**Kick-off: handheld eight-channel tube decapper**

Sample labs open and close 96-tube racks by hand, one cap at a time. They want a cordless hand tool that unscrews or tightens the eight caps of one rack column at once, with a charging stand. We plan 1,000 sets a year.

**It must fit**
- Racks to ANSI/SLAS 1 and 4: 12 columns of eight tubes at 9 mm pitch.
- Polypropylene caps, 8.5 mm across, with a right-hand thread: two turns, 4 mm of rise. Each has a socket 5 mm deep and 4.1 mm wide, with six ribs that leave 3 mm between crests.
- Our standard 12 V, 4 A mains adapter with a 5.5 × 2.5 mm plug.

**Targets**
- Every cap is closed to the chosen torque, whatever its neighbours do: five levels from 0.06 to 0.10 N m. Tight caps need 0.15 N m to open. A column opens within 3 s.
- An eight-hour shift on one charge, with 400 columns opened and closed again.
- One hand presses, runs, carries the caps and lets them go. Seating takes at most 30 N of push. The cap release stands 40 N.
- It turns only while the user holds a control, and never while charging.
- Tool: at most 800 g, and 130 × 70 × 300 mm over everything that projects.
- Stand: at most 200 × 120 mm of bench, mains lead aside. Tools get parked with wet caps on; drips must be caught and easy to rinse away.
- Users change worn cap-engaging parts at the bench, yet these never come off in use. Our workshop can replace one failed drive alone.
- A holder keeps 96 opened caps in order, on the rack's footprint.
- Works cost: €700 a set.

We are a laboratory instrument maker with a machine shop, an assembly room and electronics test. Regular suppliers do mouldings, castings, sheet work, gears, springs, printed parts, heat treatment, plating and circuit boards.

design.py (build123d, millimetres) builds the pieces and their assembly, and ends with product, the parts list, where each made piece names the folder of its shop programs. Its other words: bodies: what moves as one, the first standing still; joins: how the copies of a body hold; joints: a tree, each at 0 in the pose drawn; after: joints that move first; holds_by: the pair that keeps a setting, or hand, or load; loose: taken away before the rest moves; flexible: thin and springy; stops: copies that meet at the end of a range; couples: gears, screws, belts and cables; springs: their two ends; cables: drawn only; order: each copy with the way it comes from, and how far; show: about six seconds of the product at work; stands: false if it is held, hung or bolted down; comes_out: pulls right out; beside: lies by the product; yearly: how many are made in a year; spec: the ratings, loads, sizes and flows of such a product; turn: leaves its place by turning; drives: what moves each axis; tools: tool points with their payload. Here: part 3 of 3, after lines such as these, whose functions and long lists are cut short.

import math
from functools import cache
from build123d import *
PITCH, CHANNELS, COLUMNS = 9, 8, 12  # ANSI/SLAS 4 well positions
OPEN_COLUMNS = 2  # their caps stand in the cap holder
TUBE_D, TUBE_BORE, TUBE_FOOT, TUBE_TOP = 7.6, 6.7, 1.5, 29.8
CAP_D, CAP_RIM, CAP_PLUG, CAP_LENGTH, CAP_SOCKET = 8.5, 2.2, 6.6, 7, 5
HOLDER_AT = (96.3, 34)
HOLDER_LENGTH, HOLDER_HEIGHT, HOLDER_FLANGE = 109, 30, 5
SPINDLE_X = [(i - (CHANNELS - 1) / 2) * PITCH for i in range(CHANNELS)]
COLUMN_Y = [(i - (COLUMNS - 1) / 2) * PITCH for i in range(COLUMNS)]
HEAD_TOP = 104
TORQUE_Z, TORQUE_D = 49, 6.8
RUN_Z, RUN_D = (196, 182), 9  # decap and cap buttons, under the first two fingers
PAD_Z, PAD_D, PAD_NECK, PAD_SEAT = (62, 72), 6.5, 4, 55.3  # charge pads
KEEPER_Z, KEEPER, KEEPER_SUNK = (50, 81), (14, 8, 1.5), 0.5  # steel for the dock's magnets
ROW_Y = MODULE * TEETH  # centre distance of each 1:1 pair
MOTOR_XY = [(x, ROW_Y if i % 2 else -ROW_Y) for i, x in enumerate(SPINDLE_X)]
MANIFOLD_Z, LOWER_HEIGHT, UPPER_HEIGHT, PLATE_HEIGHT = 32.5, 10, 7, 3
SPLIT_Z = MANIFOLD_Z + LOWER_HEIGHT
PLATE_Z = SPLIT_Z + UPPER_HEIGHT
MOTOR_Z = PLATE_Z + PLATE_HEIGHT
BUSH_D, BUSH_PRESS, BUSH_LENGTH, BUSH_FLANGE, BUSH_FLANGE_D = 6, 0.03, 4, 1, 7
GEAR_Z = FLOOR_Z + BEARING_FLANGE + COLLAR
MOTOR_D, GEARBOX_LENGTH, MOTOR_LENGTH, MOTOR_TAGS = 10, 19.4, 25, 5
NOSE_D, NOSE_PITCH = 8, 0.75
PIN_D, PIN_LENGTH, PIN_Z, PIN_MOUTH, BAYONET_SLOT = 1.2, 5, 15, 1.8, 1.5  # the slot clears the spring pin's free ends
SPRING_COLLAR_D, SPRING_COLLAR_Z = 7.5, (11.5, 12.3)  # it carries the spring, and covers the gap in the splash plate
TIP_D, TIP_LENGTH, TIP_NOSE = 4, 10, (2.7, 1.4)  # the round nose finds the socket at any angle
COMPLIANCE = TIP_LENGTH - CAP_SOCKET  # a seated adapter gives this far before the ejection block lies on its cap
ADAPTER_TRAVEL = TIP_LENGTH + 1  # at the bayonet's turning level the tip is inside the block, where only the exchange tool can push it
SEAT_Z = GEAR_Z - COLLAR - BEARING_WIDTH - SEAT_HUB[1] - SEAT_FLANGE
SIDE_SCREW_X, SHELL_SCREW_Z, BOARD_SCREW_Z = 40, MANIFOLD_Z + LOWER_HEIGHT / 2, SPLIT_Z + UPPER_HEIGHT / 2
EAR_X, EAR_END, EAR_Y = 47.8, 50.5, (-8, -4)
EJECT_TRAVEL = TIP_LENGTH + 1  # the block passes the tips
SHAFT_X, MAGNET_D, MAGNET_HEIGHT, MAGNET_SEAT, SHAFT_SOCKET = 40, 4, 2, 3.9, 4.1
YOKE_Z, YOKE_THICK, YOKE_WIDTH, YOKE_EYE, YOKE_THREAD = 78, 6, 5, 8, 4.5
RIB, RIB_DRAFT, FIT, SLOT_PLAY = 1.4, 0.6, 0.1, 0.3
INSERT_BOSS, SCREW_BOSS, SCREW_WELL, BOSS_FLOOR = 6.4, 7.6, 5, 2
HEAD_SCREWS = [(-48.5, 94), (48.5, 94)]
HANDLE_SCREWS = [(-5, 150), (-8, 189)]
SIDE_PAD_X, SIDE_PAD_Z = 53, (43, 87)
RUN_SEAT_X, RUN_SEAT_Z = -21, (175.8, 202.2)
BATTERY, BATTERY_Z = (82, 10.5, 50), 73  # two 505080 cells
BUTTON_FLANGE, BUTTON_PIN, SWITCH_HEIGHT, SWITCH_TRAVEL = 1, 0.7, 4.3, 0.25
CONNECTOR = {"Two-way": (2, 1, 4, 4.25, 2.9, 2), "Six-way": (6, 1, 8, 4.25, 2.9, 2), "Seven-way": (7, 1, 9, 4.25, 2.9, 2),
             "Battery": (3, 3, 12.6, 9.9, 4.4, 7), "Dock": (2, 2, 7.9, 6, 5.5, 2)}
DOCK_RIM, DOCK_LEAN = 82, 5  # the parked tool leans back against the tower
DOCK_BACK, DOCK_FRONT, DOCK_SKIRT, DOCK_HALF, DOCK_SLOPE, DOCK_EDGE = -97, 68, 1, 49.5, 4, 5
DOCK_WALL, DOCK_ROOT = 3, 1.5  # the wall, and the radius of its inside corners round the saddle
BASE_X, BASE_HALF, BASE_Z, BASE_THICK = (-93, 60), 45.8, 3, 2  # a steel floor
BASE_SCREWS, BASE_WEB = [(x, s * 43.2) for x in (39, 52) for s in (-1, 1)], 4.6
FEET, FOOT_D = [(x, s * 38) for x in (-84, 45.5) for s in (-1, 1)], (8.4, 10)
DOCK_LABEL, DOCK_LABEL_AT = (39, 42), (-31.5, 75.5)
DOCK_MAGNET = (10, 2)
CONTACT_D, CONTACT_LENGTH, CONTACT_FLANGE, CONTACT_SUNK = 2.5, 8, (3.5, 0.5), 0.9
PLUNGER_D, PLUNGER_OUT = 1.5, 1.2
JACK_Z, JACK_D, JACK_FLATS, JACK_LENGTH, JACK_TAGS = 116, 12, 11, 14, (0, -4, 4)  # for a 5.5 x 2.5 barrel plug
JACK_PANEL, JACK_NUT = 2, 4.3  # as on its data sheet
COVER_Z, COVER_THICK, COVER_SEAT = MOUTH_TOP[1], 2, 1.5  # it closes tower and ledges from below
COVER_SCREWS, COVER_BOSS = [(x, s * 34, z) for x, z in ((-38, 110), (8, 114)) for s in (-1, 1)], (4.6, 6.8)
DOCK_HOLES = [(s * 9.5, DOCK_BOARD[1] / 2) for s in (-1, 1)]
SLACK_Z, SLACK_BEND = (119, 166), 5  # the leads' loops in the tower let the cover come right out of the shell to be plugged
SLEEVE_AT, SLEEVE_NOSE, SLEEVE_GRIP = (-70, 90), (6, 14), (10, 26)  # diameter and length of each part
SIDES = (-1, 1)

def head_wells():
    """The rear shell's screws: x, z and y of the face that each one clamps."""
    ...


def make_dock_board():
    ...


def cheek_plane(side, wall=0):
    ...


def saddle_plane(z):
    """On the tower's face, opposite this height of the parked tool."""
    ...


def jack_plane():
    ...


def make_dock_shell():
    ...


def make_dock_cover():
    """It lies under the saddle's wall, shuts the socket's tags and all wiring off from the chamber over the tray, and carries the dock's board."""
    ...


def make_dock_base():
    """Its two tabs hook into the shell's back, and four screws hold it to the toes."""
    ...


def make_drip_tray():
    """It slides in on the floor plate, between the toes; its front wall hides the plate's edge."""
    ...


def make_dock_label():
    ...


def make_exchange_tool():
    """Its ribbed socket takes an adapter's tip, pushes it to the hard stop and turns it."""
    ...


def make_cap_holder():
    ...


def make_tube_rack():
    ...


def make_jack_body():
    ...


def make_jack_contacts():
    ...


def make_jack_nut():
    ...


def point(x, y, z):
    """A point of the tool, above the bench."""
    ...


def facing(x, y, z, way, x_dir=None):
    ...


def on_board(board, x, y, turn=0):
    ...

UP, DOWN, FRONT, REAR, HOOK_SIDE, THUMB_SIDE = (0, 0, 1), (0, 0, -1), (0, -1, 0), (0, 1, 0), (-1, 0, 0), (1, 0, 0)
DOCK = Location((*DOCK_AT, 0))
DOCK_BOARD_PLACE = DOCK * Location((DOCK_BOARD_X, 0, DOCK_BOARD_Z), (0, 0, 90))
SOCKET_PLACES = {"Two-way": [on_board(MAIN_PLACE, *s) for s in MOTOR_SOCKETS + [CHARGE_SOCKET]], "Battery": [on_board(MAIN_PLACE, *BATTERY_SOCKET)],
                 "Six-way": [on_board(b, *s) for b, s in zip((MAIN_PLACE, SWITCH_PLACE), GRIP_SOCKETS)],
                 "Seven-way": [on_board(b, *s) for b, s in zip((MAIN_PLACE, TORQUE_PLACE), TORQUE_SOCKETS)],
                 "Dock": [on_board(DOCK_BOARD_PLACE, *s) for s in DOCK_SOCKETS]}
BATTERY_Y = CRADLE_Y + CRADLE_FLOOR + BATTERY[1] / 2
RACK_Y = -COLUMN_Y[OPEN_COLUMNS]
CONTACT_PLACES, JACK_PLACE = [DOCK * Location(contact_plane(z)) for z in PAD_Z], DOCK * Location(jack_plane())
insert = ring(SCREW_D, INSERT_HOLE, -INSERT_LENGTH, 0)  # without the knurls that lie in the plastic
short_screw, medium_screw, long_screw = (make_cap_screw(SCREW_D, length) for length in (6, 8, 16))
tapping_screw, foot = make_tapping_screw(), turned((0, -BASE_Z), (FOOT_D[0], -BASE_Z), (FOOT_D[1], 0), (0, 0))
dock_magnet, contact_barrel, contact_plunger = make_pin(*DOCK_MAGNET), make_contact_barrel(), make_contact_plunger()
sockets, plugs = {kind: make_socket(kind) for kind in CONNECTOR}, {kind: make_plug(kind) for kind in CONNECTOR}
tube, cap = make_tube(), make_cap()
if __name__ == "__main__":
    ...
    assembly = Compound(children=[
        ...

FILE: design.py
        *[place * plugs["Six-way"] for place in SOCKET_PLACES["Six-way"]],  # Six-way plug
        *[place * sockets["Seven-way"] for place in SOCKET_PLACES["Seven-way"]],  # Seven-way socket
        *[place * plugs["Seven-way"] for place in SOCKET_PLACES["Seven-way"]],  # Seven-way plug
        *[facing(s * EAR_X, EAR_Y[0], SHELL_SCREW_Z, REAR) * insert for s in SIDES],  # Insert
        *[facing(x, 0, z, REAR) * insert for x, z in HEAD_SCREWS + HANDLE_SCREWS],  # Insert
        *[facing(s * EAR_X, EAR_Y[1], SHELL_SCREW_Z, REAR) * medium_screw for s in SIDES],  # Ear screw
        *[facing(x, y + BOSS_FLOOR, z, REAR) * short_screw for x, z, y in head_wells()],  # Head screw
        *[facing(x, BOSS_FLOOR, z, REAR) * short_screw for x, z in HANDLE_SCREWS],  # Handle screw
        DOCK * make_dock_shell(),  # Dock shell-1
        DOCK * Location((0, 0, BASE_Z)) * make_dock_base(),  # Dock base-1
        DOCK * make_drip_tray(),  # Drip tray-1
        DOCK * Location(cheek_plane(-1)) * Location((*DOCK_LABEL_AT, 0), DOCK_LEAN) * make_dock_label(),  # Dock label-1
        *[DOCK * Location((x, y, BASE_Z), (180, 0, 0)) * tapping_screw for x, y in BASE_SCREWS],  # Dock screw
        *[DOCK * Location((x, y, BASE_Z)) * foot for x, y in FEET],  # Dock foot
        *[DOCK * Location(saddle_plane(z).offset(-DOCK_MAGNET[1])) * dock_magnet for z in KEEPER_Z],  # Dock magnet
        *[place * contact_barrel for place in CONTACT_PLACES],  # Dock contact
        *[place * contact_plunger for place in CONTACT_PLACES],  # Dock contact plunger
        JACK_PLACE * make_jack_body(),  # Power socket-1
        JACK_PLACE * make_jack_contacts(),  # Power socket contacts-1
        JACK_PLACE * Location((0, 0, JACK_PANEL - DOCK_WALL)) * make_jack_nut(),  # Power socket nut-1
        DOCK * make_dock_cover(),  # Dock cover-1

        *[DOCK * Location((x, y, z - COVER_SEAT), (180, 0, 0)) * tapping_screw for x, y, z in COVER_SCREWS],  # Dock screw
        DOCK_BOARD_PLACE * make_dock_board(),  # Dock board-1
        *[on_board(DOCK_BOARD_PLACE, *hole) * tapping_screw for hole in DOCK_HOLES],  # Dock screw
        *[place * sockets["Dock"] for place in SOCKET_PLACES["Dock"]],  # Dock socket
        *[place * plugs["Dock"] for place in SOCKET_PLACES["Dock"]],  # Dock plug
        Location((*SLEEVE_AT, SLEEVE_GRIP[1])) * make_exchange_tool(),  # Exchange tool-1
        Location((0, RACK_Y, 0)) * make_tube_rack(),  # Tube rack-1
        *[Location((x, RACK_Y + y, TUBE_FOOT)) * tube for y in COLUMN_Y for x in SPINDLE_X],  # Tube
        Location((*HOLDER_AT, 0)) * make_cap_holder(),  # Cap holder-1
        *[Location((x, RACK_Y + y, TUBE_TOP + CAP_RIM)) * cap for y in COLUMN_Y[OPEN_COLUMNS:] for x in SPINDLE_X],  # Tube cap
        *[Location((HOLDER_AT[0] + x, HOLDER_AT[1] + y, HOLDER_HEIGHT + CAP_RIM)) * cap for y in COLUMN_Y[:OPEN_COLUMNS] for x in SPINDLE_X],  # Tube cap
    ])


# ---------------------------------------------------------------- product
def copies(name, last, first=1):
    return [f"{name}-{n}" for n in range(first, last + 1)]


def put(names, way=None, travel=40):
    step = {"put": [names] if isinstance(names, str) else names}
    return step | {"from": way, "travel": travel} if way else step


def every(joint, value):
    return {joint.format(n): value for n in EACH}


def made(folder, material, finish):
    return {"folder": folder, "material": material, "finish": finish}


def unit(name, material, finish, grams, **more):
    return {"bought": name, "material": material, "finish": finish, "grams": grams, **more}


def plug_pin(kind, plug, pin):
    """Where a wire leaves its plug."""
    ways, pitch, _, _, height, out = CONNECTOR[kind]
    return list((SOCKET_PLACES[kind][plug] * Location(((pin - (ways - 1) / 2) * pitch, out, height / 2))).position)


def wire(d, colour, *way, body="tool"):
    return {"d": d, "finish": f"{colour} plastic", "through": [[body, place, heading] for place, heading in way]}


def motor_lead(channel, pin):
    (x, y), end = MOTOR_XY[channel], plug_pin("Two-way", channel, pin)
    tag, crest = x + (pin - 0.5) * MOTOR_TAGS, HEAD_TOP + (3.5 if y > 0 else 1.2)
    slant = (end[0] - tag, end[1] - y, 0)
    return wire(0.7, ("red", "black")[pin], (point(tag, y, MOTOR_Z + GEARBOX_LENGTH + MOTOR_LENGTH + 2), UP),
                *([(point(tag, -2, crest), FRONT)] if y > 0 else []), (point((tag + end[0]) / 2, (end[1] - ROW_Y) / 2, crest), slant), (end, DOWN))


def battery_lead(pin):
    end, crest = plug_pin("Battery", 0, pin), HEAD_TOP + 6
    return wire((1.5, 1, 1.5)[pin], ("red", "yellow", "black")[pin], (point(end[0], BATTERY_Y - 2, BATTERY_Z + BATTERY[2] / 2), UP),
                (point(end[0], 6, crest), FRONT), (point(end[0], -8, crest), FRONT), (end, DOWN))


def grip_lead(pin):
    across = pin - 2.5
    return wire(0.7, "grey", (plug_pin("Six-way", 1, pin), DOWN), (point(-14.2, 0.8 * across, HANDLE_SCREWS[0][1]), DOWN), (point(-12, 0.8 * across - 1, 126), DOWN),
                (point(-21 + 0.6 * across, -11 - 0.6 * across, 112), (-1, -1, -0.6)), (plug_pin("Six-way", 0, pin), DOWN))


def torque_lead(pin):
    """It doubles back before the main board, so that the torque board can be drawn out."""
    x, y, z = end = plug_pin("Seven-way", 0, pin)
    return wire(0.7, "grey", (plug_pin("Seven-way", 1, pin), FRONT), ([x + 9, y - 2 * LOOP, z], HOOK_SIDE), ([x - 5, y - 2 * LOOP, z], HOOK_SIDE),
                ([x - 5 - LOOP, y - LOOP, z], REAR), ([x - 5, y, z], THUMB_SIDE), (end, THUMB_SIDE))


def charge_lead(pin):
    """It hangs in a loop, so that its pad can be lifted out."""
    x, low = -46.5 - 1.5 * pin, PAD_Z[0] - 6
    return wire(0.7, ("black", "red")[pin], (point(3 + FIT - SIDE_PAD_X, 0, PAD_Z[pin]), THUMB_SIDE), (point(-46, -4, PAD_Z[pin]), FRONT),
                (point(x, -8 - pin, low), DOWN), (point(x, -13, low - 5), FRONT), (point(x, -18, low + 4), UP), (plug_pin("Two-way", CHANNELS, pin), THUMB_SIDE))


def tower_loop(x, y):
    """A dock lead's slack, over its plug at x and y."""
    top = SLACK_Z[1]
    return ([x, y + SLACK_BEND, top], UP), ([x, y, top + SLACK_BEND], FRONT), ([x, y - SLACK_BEND, top], DOWN)


def inlet_lead(pin):
    """Inside the tower, from the socket's sleeve and centre pin to the dock's board."""
    x, y, z = end = plug_pin("Dock", 0, pin)
    tag, r = list((JACK_PLACE * Location((-1.1, JACK_TAGS[1 - pin], -JACK_LENGTH - 3))).position), SLACK_BEND
    return wire(1.2, ("black", "red")[pin], (tag, FRONT), ([x, y + 2 * r, tag[2]], FRONT), ([x, y + r, tag[2] + r], UP), *tower_loop(x, y),
                ([x, y - r, z + r], DOWN), (end, REAR), body="rack")


def contact_lead(pin):
    """From the dock's board to the contacts: minus to the lower one, plus to the upper."""
    x, y, z = start = plug_pin("Dock", 1, pin)
    cup, r, low = list((CONTACT_PLACES[pin] * Location((PLUNGER_D / 2, 0, 1 - CONTACT_LENGTH))).position), SLACK_BEND, SLACK_Z[0]
    return wire(1.2, ("black", "red")[pin], (start, REAR), ([x, y + r, z + r], UP), *tower_loop(x, y), ([x, y - r, low], DOWN), ([x, y - 2 * r, low - r], FRONT),
                ([x, y - 3 * r, low], UP), ([x, y - 3 * r, cup[2] - 2 * r], UP), (cup, FRONT), body="rack")


LIFT = 40  # the hand lifts the tool off the rack
CAP_TURNS, CAP_RISE, STRIP = 2, 4, EJECT_TRAVEL - COMPLIANCE
LOOP = 2.8  # bend radius of the torque board's leads
EACH = range(1, CHANNELS + 1)
WELLS = CHANNELS * COLUMNS
CAPPED = WELLS - OPEN_COLUMNS * CHANNELS
KEYS = [("decap", "Run button-1", point(RUN_SEAT_X, 0, RUN_Z[0]), THUMB_SIDE), ("recap", "Run button-2", point(RUN_SEAT_X, 0, RUN_Z[1]), THUMB_SIDE),
        ("torque", "Torque button-1", point(SIDE_PAD_X, 0, TORQUE_Z), HOOK_SIDE)]
CONNECTORS = [("Two-way", n, "Main") for n in range(1, CHANNELS + 2)] + [
    ("Battery", 1, "Main"), ("Six-way", 1, "Main"), ("Seven-way", 1, "Main"), ("Six-way", 2, "Switch"), ("Seven-way", 2, "Torque"),
    ("Dock", 1, "Dock"), ("Dock", 2, "Dock")]
FIXED_IN_TOOL = {
    1: ["Manifold lower", "Manifold upper", "Head shell front", "Head shell rear", "Handle shell front", "Handle shell rear", "Finger panel",
        "Label", "Torque panel", "Light pipe", "Lamp window", "Splash plate", "Battery cradle", "Battery", "Foam pad", "Main board", "Switch board", "Torque board",
        "Battery socket", "Battery plug"],
    2: ["Charge pad", "Dock keeper", "Dowel", "Return spring", "Cradle screw", "Spacer", "Board screw", "Ear screw", "Handle screw",
        "Six-way socket", "Six-way plug", "Seven-way socket", "Seven-way plug"],
    3: ["Switch"], 4: ["Manifold screw", "Guide bush", "Head screw"], 6: ["Insert"],
    CHANNELS: ["Gearmotor", "Motor plate"], CHANNELS + 1: ["Two-way socket", "Two-way plug"], 2 * CHANNELS: ["Pinion bush", "Bearing outer ring", "Motor screw"]}
GEARMOTOR = "planetary gear motor 10 mm, 6 V 0.5 A, 150:1, 80 rpm, 0.12 N m, 0.2 N m peak, D shaft 2.5 x 14"
BEARING = "flanged ball bearing F683ZZ, 3 x 7 x 3, stainless"
SWITCH = "tactile switch 6 x 6 x 4.3, surface mount, 5 N"
CONTACT = "spring-loaded contact pin 2.5 x 10 with solder cup, gold plated, 3 A, 0.6 N"
JACK = "DC barrel socket, panel 5.5 x 2.5, M12, 24 V 5 A"
HEAD_COLOUR, HANDLE_COLOUR = "#717d96 plastic", "#adb0b9 plastic"

product = {
    "name": "Handheld eight-channel tube decapper",
    "yearly": 1000,
    "pieces": {
        "Head shell front": made("head_front", "PC-ABS", HEAD_COLOUR),
        "Head shell rear": made("head_rear", "PC-ABS", HEAD_COLOUR),
        "Handle shell front": made("handle_front", "PC-ABS", HANDLE_COLOUR),
        "Handle shell rear": made("handle_rear", "PC-ABS", HANDLE_COLOUR),
        "Finger panel": made("finger_panel", "TPE", "#b6b9c1 plastic") | {"flexible": True},  # its grain is left to the mould's texture
        "Eject button": made("eject_button", "acetal (POM)", "#1456b8 plastic"),
        "Run button": made("run_button", "ABS", "#1456b8 plastic"),
        "Torque button": made("torque_button", "ABS", "black plastic"),
        "Light pipe": made("light_pipe", "PC", "clear"),
        "Lamp window": made("lamp_window", "PC", "clear"),
        "Label": made("label", "PET", "#5c6a85 plastic"),
        "Torque panel": made("torque_panel", "PET", "#c9c9d0 plastic"),
        "Charge pad": made("charge_pad", "brass C360", "gold"),
        "Dock keeper": made("keeper", "steel DC01", "zinc steel"),
        "Manifold lower": made("manifold_lower", "aluminium 6061-T6", "aluminium"),
        "Manifold upper": made("manifold_upper", "aluminium 6061-T6", "aluminium"),
        "Motor plate": made("motor_plate", "aluminium 6061-T6", "aluminium"),
        "Pinion bush": made("bush", "phosphor bronze", "bronze"),
        "Guide bush": made("guide_bush", "phosphor bronze", "bronze"),
        "Spindle": made("spindle", "stainless steel 420", "stainless steel"),
        "Spindle gear": made("spindle_gear", "alloy steel 42CrMo4", "blackened steel"),
        "Pinion": made("pinion", "alloy steel 42CrMo4", "blackened steel"),
        "Adapter": made("adapter", "stainless steel 420", "stainless steel"),
        "Adapter spring": made("adapter_spring", "stainless spring steel 301", "stainless steel"),
        "Spring seat": made("spring_seat", "acetal (POM)", "white plastic"),
        "Splash plate": made("splash_plate", "acetal (POM)", "black plastic"),
        "Ejection block": made("ejection_block", "acetal (POM)", "black plastic"),
        "Ejector shaft": made("ejector_shaft", "stainless steel 420", "stainless steel"),  # martensitic, so that the magnets hold
        "Return spring": made("return_spring", "stainless spring steel 301", "stainless steel"),
        "Yoke": made("yoke", "stainless steel 304", "stainless steel"),
        "Push rod": made("push_rod", "stainless steel 304", "stainless steel"),
        "Battery cradle": made("battery_cradle", "ABS V0", "black plastic"),
        "Foam pad": made("foam_pad", "foam", "dark grey foam"),
        "Main board": made("main_board", "FR4", "green plastic"),
        "Switch board": made("switch_board", "FR4", "green plastic"),
        "Torque board": made("torque_board", "FR4", "green plastic"),
        "Cap holder": made("cap_holder", "aluminium 6061-T6", "#4a4644 anodised aluminium"),
        "Exchange tool": made("exchange_tool", "stainless steel 303", "stainless steel"),
        "Dock shell": made("dock_shell", "PC-ABS V0", HEAD_COLOUR),
        "Dock cover": made("dock_cover", "PC-ABS V0", HEAD_COLOUR),
        "Dock board": made("dock_board", "FR4", "green plastic"),
        "Drip tray": made("drip_tray", "PC-ABS", HEAD_COLOUR),
        "Dock base": made("dock_base", "stainless steel 304", "stainless steel"),
        "Dock label": made("dock_label", "PET", "#5c6a85 plastic"),
        "Dock contact": unit(CONTACT, "brass", "gold", 0.25),
        "Dock contact plunger": unit(CONTACT, "brass", "gold", 0.05),
        "Power socket": unit(JACK, "pa6, glass-filled", "black plastic", 2, threads=[{"male": True, "d": JACK_D, "pitch": 1, "from": [0, 0, -JACK_LENGTH], "to": [0, 0, 0]}]),
        "Power socket contacts": unit(JACK, "brass, nickel-plated", "nickel", 0.55),
        "Power socket nut": unit(JACK, "brass, nickel-plated", "nickel", 2.1,
                                 threads=[{"male": False, "d": JACK_D, "pitch": 1, "from": [0, 0, -JACK_PANEL - JACK_NUT], "to": [0, 0, -JACK_PANEL]}]),
        "Dock magnet": {"bought": "MAGNET 10x2"},
        "Dock foot": {"bought": "FOOT 10x3"},
        "Gearmotor": unit(GEARMOTOR, "steel", "steel", 19.7, threads=[{"male": True, "d": NOSE_D, "pitch": NOSE_PITCH, "from": [0, 0, 0], "to": [0, 0, -PLATE_HEIGHT]}]),
        "Gearmotor shaft": unit(GEARMOTOR, "steel", "steel", 0.3),
        "Bearing outer ring": unit(BEARING, "stainless steel", "steel", 0.37),
        "Bearing inner ring": unit(BEARING, "stainless steel", "steel", 0.16),
        "Battery": unit("lithium polymer pack 2 x 505080, 7.4 V, 2500 mAh, 8 A, with protection board, fuse and thermistor", "foil pouch", "#3a6fb5 plastic", 100),
        "Switch": unit(SWITCH, "pa6", "black plastic", 0.25),
        "Switch plunger": unit(SWITCH, "pom", "grey plastic", 0.025),
        "Battery socket": unit("Molex Micro-Fit 3.0 header 43650-0300, 8.5 A", "pa6", "black plastic", 0.8),
        "Battery plug": unit("Molex Micro-Fit 3.0 plug 43645-0300, 8.5 A", "pa6", "black plastic", 0.7),
        **{f"{name} socket": unit(f"JST SH header SM0{ways}B-SRSS-TB, 1 A", "pa6", "ivory plastic", 0.1) for name, ways in (("Two-way", 2), ("Six-way", 6), ("Seven-way", 7))},
        **{f"{name} plug": unit(f"JST SH plug SHR-0{ways}V-S-B, 1 A", "pa6", "white plastic", 0.05) for name, ways in (("Two-way", 2), ("Six-way", 6), ("Seven-way", 7))},
        "Dock socket": unit("JST PH header S2B-PH-SM4-TB, 2 A", "pa6", "ivory plastic", 0.3),
        "Dock plug": unit("JST PH plug PHR-2, 2 A", "pa6", "white plastic", 0.15),
        "Spacer": unit("round spacer M2.5 x 3, bore 2.7, outside 5, nylon", "pa6", "white plastic", 0.05),
        "Dowel": {"bought": "ISO2338 2.5x10"},
        "Cross pin": unit("coiled spring pin ISO 8750 1.2 x 5, stainless", "stainless steel", "steel", 0.03),  # drawn solid, as fitted
        "Shaft clip": {"bought": "DIN6799 3.2"},
        "Grip ring": {"bought": "ORING 2x0.6", "material": "rubber EPDM"},
        "Magnet": {"bought": "MAGNET 4x2"},
        "Insert": {"bought": "INSERT M2.5x4"},
        "Manifold screw": {"bought": "ISO4762 M2.5x16"},
        **{f"{name} screw": {"bought": "ISO4762 M2.5x8"} for name in ("Board", "Ear")},
        **{f"{name} screw": {"bought": "ISO4762 M2.5x6"} for name in ("Cradle", "Head", "Handle")},
        "Yoke screw": {"bought": "ISO4762 M2x10"},
        "Motor screw": {"bought": "ISO4762 M2x8"},
        "Rod screw": {"bought": "ISO4762 M2x5"},
        **{f"{name} screw": {"bought": "TAPPING 2.2x6.5"} for name in ("Tapping", "Dock")},
        "Tube rack": unit("96-position tube rack, ANSI/SLAS", "PP", "white plastic", 50, prop=True),
        "Tube": unit("sample tube 0.6 ml", "PP", "#e6e6e2 plastic", 0.4, prop=True),
        "Tube cap": unit("sample tube cap", "PP", "#7cc414 plastic", 0.25, prop=True),
    },
    "bodies": {
        "rack": ["Tube rack-1"],
        "tool": [copy for count, names in FIXED_IN_TOOL.items() for name in names for copy in copies(name, count)] + copies("Tapping screw", 4, 3),
        **{f"spindle {n}": [f"{name}-{n}" for name in ("Spindle", "Spindle gear", "Spring seat", "Adapter spring", "Cross pin", "Bearing inner ring")]
           + [f"Bearing inner ring-{n + CHANNELS}"] for n in EACH},
        **{f"pinion {n}": [f"Pinion-{n}", f"Gearmotor shaft-{n}"] for n in EACH},
        **{f"adapter {n}": [f"Adapter-{n}", f"Grip ring-{n}"] for n in EACH},
        **{f"contact {n}": [f"Dock contact plunger-{n}"] for n in (1, 2)},
        **{f"cap {n}": [f"Tube cap-{n}"] for n in EACH},
        "ejector": ["Ejection block-1", "Yoke-1", "Push rod-1", "Eject button-1"]
                   + [copy for name in ("Ejector shaft", "Magnet", "Shaft clip", "Yoke screw", "Rod screw", "Tapping screw") for copy in copies(name, 2)],
        **{f"{name} key": [button, f"Switch plunger-{n}"] for n, (name, button, _, _) in enumerate(KEYS, 1)},
    },
    "joins": [
        *[[f"{name}-{n + k * CHANNELS}", f"Manifold {half}-1", "press"] for name in ("Bearing outer ring", "Pinion bush") for k, half in enumerate(("lower", "upper")) for n in EACH],
        *[[f"Guide bush-{n + 2 * k}", f"Manifold {half}-1", "press"] for k, half in enumerate(("lower", "upper")) for n in (1, 2)],
        *[[copy, f"Spindle-{n}", "press"] for n in EACH for copy in (f"Spindle gear-{n}", f"Cross pin-{n}", f"Spring seat-{n}")],
        *[[f"Adapter spring-{n}", f"Spring seat-{n}", "press"] for n in EACH],
        # The pinions need no join: each is shut in between its bushes, and keyed by the flat of its motor's shaft
        *[[f"Bearing inner ring-{n + k}", f"Spindle-{n}", "press"] for n in EACH for k in (0, CHANNELS)],  # a light push fit, against collar and gear
        *[[f"Grip ring-{n}", f"Adapter-{n}", "snap"] for n in EACH],
        *[join for n in (1, 2) for join in ([f"Dowel-{n}", "Manifold lower-1", "press"], [f"Shaft clip-{n}", f"Ejector shaft-{n}", "snap"],
                                            [f"Magnet-{n}", "Ejection block-1", "press"], [f"Magnet-{n}", f"Ejector shaft-{n}", "magnet"],
                                            [f"Dock keeper-{n}", "Head shell front-1", "glue"])],
        *[[copy, "Head shell front-1", "press"] for copy in copies("Insert", 4)],  # the inserts are melted in on their knurls
        *[[copy, "Handle shell front-1", "press"] for copy in copies("Insert", 6, 5)],
        # The handle needs no join: the head shells shut its neck in, and their six lugs carry the hand's load
        ["Finger panel-1", "Handle shell front-1", "snap"], ["Finger panel-1", "Handle shell rear-1", "snap"],
        ["Light pipe-1", "Handle shell rear-1", "glue"], ["Lamp window-1", "Head shell front-1", "glue"], ["Foam pad-1", "Battery-1", "glue"],
        ["Label-1", "Head shell front-1", "glue"], ["Torque panel-1", "Head shell front-1", "glue"], ["Torque panel-1", "Head shell rear-1", "glue"],
        # Boards and wire ends alike are soldered with tin-silver-copper, SAC305
        ["Switch-1", "Switch board-1", "solder"], ["Switch-2", "Switch board-1", "solder"], ["Switch-3", "Torque board-1", "solder"],
        *[[f"{name} socket-{n}", f"{board} board-1", "solder"] for name, n, board in CONNECTORS],
        *[[f"{name} plug-{n}", f"{name} socket-{n}", "press"] for name, n, _ in CONNECTORS],  # they pull out by hand, and the battery's has a latch
        *[[f"Dock {name}-{n}", "Dock shell-1", "glue"] for name in ("magnet", "contact") for n in (1, 2)],
        *[[copy, "Dock base-1", "glue"] for copy in copies("Dock foot", 4)],
        ["Dock label-1", "Dock shell-1", "glue"], ["Drip tray-1", "Dock base-1", "rests"],
    ],
    "joints": [
        {"name": "lift", "type": "slide", "on": "rack", "moves": "tool", "at": point(0, 0, -TIP_LENGTH), "axis": UP, "range": [0, LIFT], "loose": True},
        *[{"name": f"spindle {n}", "type": "hinge", "on": "tool", "moves": f"spindle {n}", "at": point(x, 0, GEAR_Z), "axis": UP} for n, x in enumerate(SPINDLE_X, 1)],
        *[{"name": f"pinion {n}", "type": "hinge", "on": "tool", "moves": f"pinion {n}", "at": point(x, y, GEAR_Z), "axis": UP} for n, (x, y) in enumerate(MOTOR_XY, 1)],
        *[{"name": f"adapter {n}", "type": "turn-slide", "on": f"spindle {n}", "moves": f"adapter {n}", "at": point(x, 0, PIN_Z), "axis": UP,
           "range": {"slide": [0, ADAPTER_TRAVEL], "turn": [-90, 0]},  # the block lands on the caps 3 mm or more before the turning level
           "after": {"lift": LIFT, f"cap {n}": LIFT, f"adapter {n}.slide": ADAPTER_TRAVEL}} for n, x in enumerate(SPINDLE_X, 1)],
        {"name": "eject", "type": "slide", "on": "tool", "moves": "ejector", "at": point(0, 0, SPLIT_Z), "axis": DOWN, "range": [0, EJECT_TRAVEL],
         "after": {"lift": LIFT} | every("cap {}", STRIP)},  # the block pushes the caps off ahead of it
        *[{"name": name, "type": "slide", "on": "tool", "moves": f"{name} key", "at": place, "axis": way, "range": [0, SWITCH_TRAVEL]} for name, _, place, way in KEYS],
        *[{"name": f"cap {n}", "type": "slide", "on": f"adapter {n}", "moves": f"cap {n}", "at": point(x, 0, -TIP_LENGTH), "axis": DOWN, "range": [0, LIFT], "comes_out": True,
           "after": {"lift": LIFT}, "holds_by": [f"Tube cap-{n}", f"Grip ring-{n}"]} for n, x in enumerate(SPINDLE_X, 1)],
        *[{"name": f"contact {n}", "type": "slide", "on": "rack", "moves": f"contact {n}", "at": list(place.position), "axis": HOOK_SIDE, "range": [0, PLUNGER_OUT]}
          for n, place in enumerate(CONTACT_PLACES, 1)],
    ],
    "stops": [
        {"joint": "eject", "at": 0, "between": ["Shaft clip-1", "Guide bush-1"]},
        {"joint": "eject", "at": EJECT_TRAVEL, "between": ["Eject button-1", "Handle shell front-1"]},
        *[{"joint": f"cap {n}", "at": 0, "between": [f"Tube cap-{n}", f"Adapter-{n}"]} for n in EACH],
        *[{"joint": f"adapter {n}.slide", "at": end, "between": [f"Adapter-{n}", f"Cross pin-{n}"]} for n in EACH for end in (0, ADAPTER_TRAVEL)],
    ],
    "couples": [{"follows": f"pinion {n}", "drive": f"spindle {n}", "ratio": -1, "between": [f"Pinion-{n}", f"Spindle gear-{n}"]} for n in EACH],
    "drives": [{"joint": f"spindle {n}", "by": [f"Gearmotor-{n}", f"Gearmotor shaft-{n}"], "rated": 0.11, "peak": 0.17, "speed": 480} for n in EACH],
    "tools": [{"on": f"Adapter-{n}", "at": point(x, 0, -TIP_LENGTH), "payload_kg": 0.002} for n, x in enumerate(SPINDLE_X, 1)],
    "springs": [
        *[{"copy": f"Adapter spring-{n}", "from": [f"spindle {n}", point(x, 0, SEAT_Z)], "to": [f"adapter {n}", point(x, 0, SPRING_COLLAR_Z[1])]}
          for n, x in enumerate(SPINDLE_X, 1)],
        *[{"copy": f"Return spring-{n}", "from": ["tool", point(s * SHAFT_X, 0, PLATE_Z + BUSH_FLANGE)], "to": ["ejector", point(s * SHAFT_X, 0, YOKE_Z)]}
          for n, s in enumerate(SIDES, 1)],
    ],
    # Rails:   DOCK 12 V, 1 A, from a bought 12 V 4 A mains adapter, which plugs into the dock's socket; by two leads to the dock's board,
    #          whose resettable fuse holds 1.1 A and trips at 1.95 A, under the plugs' 2 A and the pins' 3 A; by two more to the spring contacts;
    #          from the charge pads by two leads and a 1.5 A fuse to the charger on the main board, which works from 8.9 V
    #          VBAT 7.4 V, 6.2 A peak, from the pack by its three leads (plus, thermistor, minus) and an 8 A fuse
    #          +3V3 50 mA, from the regulator on the main board, for the controller and the lamps
    # Motors:  1 to 8, pulsed to 6 V, each by its own pair to one bridge of four DRV8833, which chops at 0.8 A or above; a shunt in each senses the torque.
    #          The controller first seeks through 60 degrees at 0.02 N m, so that each spring drops its tip in; it caps to 0.27 to 0.45 A
    #          (0.06 to 0.10 N m), and decaps with up to 0.77 A (0.17 N m)
    # Buttons: decap, cap and the battery light by six wires down the grip; torque button and five lamps by seven wires
    # Stop:    the bridges sleep unless a run button is held, and while the dock's voltage is present; with both buttons held nothing runs; no brakes or encoders
    "cables": [*[motor_lead(channel, pin) for channel in range(CHANNELS) for pin in range(2)], *map(battery_lead, range(3)),
               *map(grip_lead, range(6)), *map(torque_lead, range(7)), *map(charge_lead, range(2)),
               *map(inlet_lead, range(2)), *map(contact_lead, range(2))],
    "order": [
        put("Manifold lower-1"),
        *[put([f"Bearing outer ring-{n}", f"Bearing inner ring-{n}"], UP, 15) for n in EACH],
        put(copies("Pinion bush", CHANNELS) + copies("Dowel", 2), UP, 15),
        put(copies("Guide bush", 2), DOWN, 10),
        *[step for n in EACH for step in ({"group": f"spindle {n}", "steps": [put(f"Spindle-{n}"), put(f"Spindle gear-{n}", UP, 15)]}, put(f"@spindle {n}", UP))],
        put(copies("Pinion", CHANNELS), UP, 20),  # teeth and bushes are packed with 1 g of synthetic PTFE grease, NLGI 2
        {"group": "upper half", "steps": [
            put("Manifold upper-1"),
            *[put([f"Bearing outer ring-{n + CHANNELS}", f"Bearing inner ring-{n + CHANNELS}"], DOWN, 10) for n in EACH],
            put(copies("Pinion bush", 2 * CHANNELS, CHANNELS + 1), DOWN, 10), put(copies("Guide bush", 4, 3), UP, 10)]},
        put("@upper half", UP, 20),
        put(copies("Manifold screw", 4), DOWN, 40),
        put(copies("Spring seat", CHANNELS), DOWN, 30),
        put(copies("Cross pin", CHANNELS), REAR, 20),  # each spindle still turns freely, and its bare end lies on a vee anvil, so that no bearing is loaded
        # One motor at a time: its spindle is turned until the greased flat drops in. With its two screws undone it lifts out again
        *[step for n in EACH for step in ({"group": f"motor {n}", "steps": [put(f"Motor plate-{n}"), put([f"Gearmotor-{n}", f"Gearmotor shaft-{n}"], UP, 15)]},
                                          put(f"@motor {n}", UP, 60), put(copies("Motor screw", 2 * n, 2 * n - 1), UP, 60))],
        put(copies("Ejector shaft", 2), DOWN, 90),  # with the same grease in the guide bushes
        put(copies("Shaft clip", 2), FRONT, 20),
        put(copies("Return spring", 2), UP, 55),
        {"group": "push rod", "steps": [put("Yoke-1"), put("Push rod-1", UP, 10), put(copies("Rod screw", 2), UP, 15),
                                        put("Eject button-1", THUMB_SIDE, 15), put(copies("Tapping screw", 2), HOOK_SIDE, 15)]},
        put("@push rod", UP, 30),
        put(copies("Yoke screw", 2), UP, 30),
        put("Battery cradle-1", REAR, 45),
        put(copies("Cradle screw", 2), REAR, 20),
        put(copies("Spacer", 2), FRONT, 10),
        {"group": "main board", "steps": [put("Main board-1"), put([f"{name} socket-{n}" for name, n, board in CONNECTORS if board == "Main"], FRONT, 10)]},
        put("@main board", FRONT, 20),
        put(copies("Board screw", 2) + copies("Tapping screw", 4, 3), FRONT, 20),
        put(copies("Two-way plug", CHANNELS) + ["Six-way plug-1"], UP, 10),
        put("Two-way plug-9", HOOK_SIDE, 15),
        {"put": ["Seven-way plug-1"], "path": [[-5, 0, 0], [0, -15, 0]]},
        put("Battery-1", REAR, 20),
        put("Foam pad-1", REAR, 10),
        put("Battery plug-1", UP, 20),
        {"group": "handle front", "steps": [put("Handle shell front-1"), put(copies("Insert", 6, 5), REAR, 10)]},
        put("@handle front", FRONT),
        {"group": "switch board", "steps": [put("Switch board-1"), *[put([f"Switch-{n}", f"Switch plunger-{n}"], HOOK_SIDE, 10) for n in (1, 2)],
                                            put("Six-way socket-2", HOOK_SIDE, 10), put("Six-way plug-2", DOWN, 10), put(copies("Run button", 2), HOOK_SIDE, 10)]},
        put("@switch board", REAR, 30),
        {"group": "handle rear", "steps": [put("Handle shell rear-1"), put("Light pipe-1", REAR, 25)]},
        put("@handle rear", REAR),
        put(copies("Handle screw", 2), REAR),
        put("Finger panel-1", HOOK_SIDE, 65),
        put(copies("Adapter spring", CHANNELS), DOWN, 30),
        put("Splash plate-1", DOWN, 30),
        {"group": "head front", "steps": [put("Head shell front-1"), put(copies("Insert", 4), REAR, 20), put(copies("Dock keeper", 2) + ["Lamp window-1"], REAR, 20)]},
        put("@head front", FRONT),
        put(copies("Ear screw", 2), REAR, 50),
        {"group": "torque board", "steps": [put("Torque board-1"), put(["Switch-3", "Switch plunger-3"], THUMB_SIDE, 10),
                                            put("Seven-way socket-2", THUMB_SIDE, 10), put("Seven-way plug-2", FRONT, 10), put("Torque button-1", THUMB_SIDE, 10)]},
        put("@torque board", REAR, 50),
        put(copies("Charge pad", 2), REAR),
        put("Head shell rear-1", REAR),
        put(copies("Head screw", 4), REAR),
        put("Label-1", FRONT, 10),
        put("Torque panel-1", THUMB_SIDE, 10),
        put(copies("Adapter", CHANNELS), DOWN, 30),  # with the exchange tool: a push to the hard stop and a quarter turn
        put(copies("Grip ring", CHANNELS), DOWN, 10),
        {"group": "block", "steps": [put("Ejection block-1"), put(copies("Magnet", 2), UP, 15)]},
        put("@block", DOWN, 25),
        put(copies("Tube cap", CHANNELS), DOWN, 10),
        {"group": "rack", "steps": [put("Tube rack-1"), put(copies("Tube", WELLS), UP), put(copies("Tube cap", CAPPED, CHANNELS + 1), UP, 10)]},
        put("@rack", DOWN, 20),
        put("Cap holder-1", THUMB_SIDE),
        put(copies("Tube cap", WELLS, CAPPED + 1), UP, 10),
        {"group": "dock", "steps": [
            put("Dock shell-1"), put(copies("Dock magnet", 2), THUMB_SIDE, 20),
            *[put([f"Dock contact-{n}", f"Dock contact plunger-{n}"], THUMB_SIDE, 20) for n in (1, 2)],  # each with its lead soldered on and threaded ahead
            put("Power socket nut-1", DOWN, 130),  # it is held behind the hole, and run on as the socket comes through with its leads ahead
            put(["Power socket-1", "Power socket contacts-1"], list(jack_plane().z_dir), 25),
            {"group": "dock cover", "steps": [put("Dock cover-1"), put("Dock board-1", UP, 10), put(copies("Dock socket", 2), UP, 10), put(copies("Dock screw", 10, 9), UP, 15),
                                              put("Dock plug-1", FRONT, 20), put("Dock plug-2", REAR, 20)]},
            put("@dock cover", DOWN, 120), put(copies("Dock screw", 8, 5), DOWN, 120),
            {"put": ["Dock base-1"], "path": [[4, 0, 0], [0, 0, -20]]},
            put(copies("Dock screw", 4), DOWN, 15), put(copies("Dock foot", 4), DOWN, 10),
            put("Drip tray-1", THUMB_SIDE, DOCK_FRONT - DOCK_BACK), put("Dock label-1", FRONT, 10)]},
        put("@dock", HOOK_SIDE),
        put("Exchange tool-1", FRONT),
    ],
    "show": [
        {"move": {"torque": SWITCH_TRAVEL}, "seconds": 0.2},
        {"move": {"torque": 0, "decap": SWITCH_TRAVEL}, "seconds": 0.2},
        {"move": every("spindle {}", CAP_TURNS * 360) | every("adapter {}.slide", CAP_RISE), "seconds": 1.5, "steady": True},
        {"move": {"decap": 0, "lift": LIFT} | every("adapter {}.slide", 0), "seconds": 0.8},
        {"move": {"recap": SWITCH_TRAVEL, "lift": 0} | every("adapter {}.slide", CAP_RISE), "seconds": 0.8},
        {"move": every("spindle {}", 0) | every("adapter {}.slide", 0), "seconds": 1.5, "steady": True},
        {"move": {"recap": 0, "eject": COMPLIANCE}, "seconds": 0.3},
        {"move": {"eject": EJECT_TRAVEL, "lift": STRIP} | every("cap {}", STRIP), "seconds": 0.3},
        {"move": {"eject": 0, "lift": LIFT} | every("cap {}", LIFT), "seconds": 0.8},
    ],
    "stands": False,
    "beside": ["Cap holder-1", "Exchange tool-1"],
    "spec": {"grams": 725 + 500, "volts": 7.4, "run_hours": 8,
             "loads": [{"joint": "eject", "newtons": 40}, {"joint": "spindle 1", "newton_metres": 0.1}]},  # the eight channels are alike
}
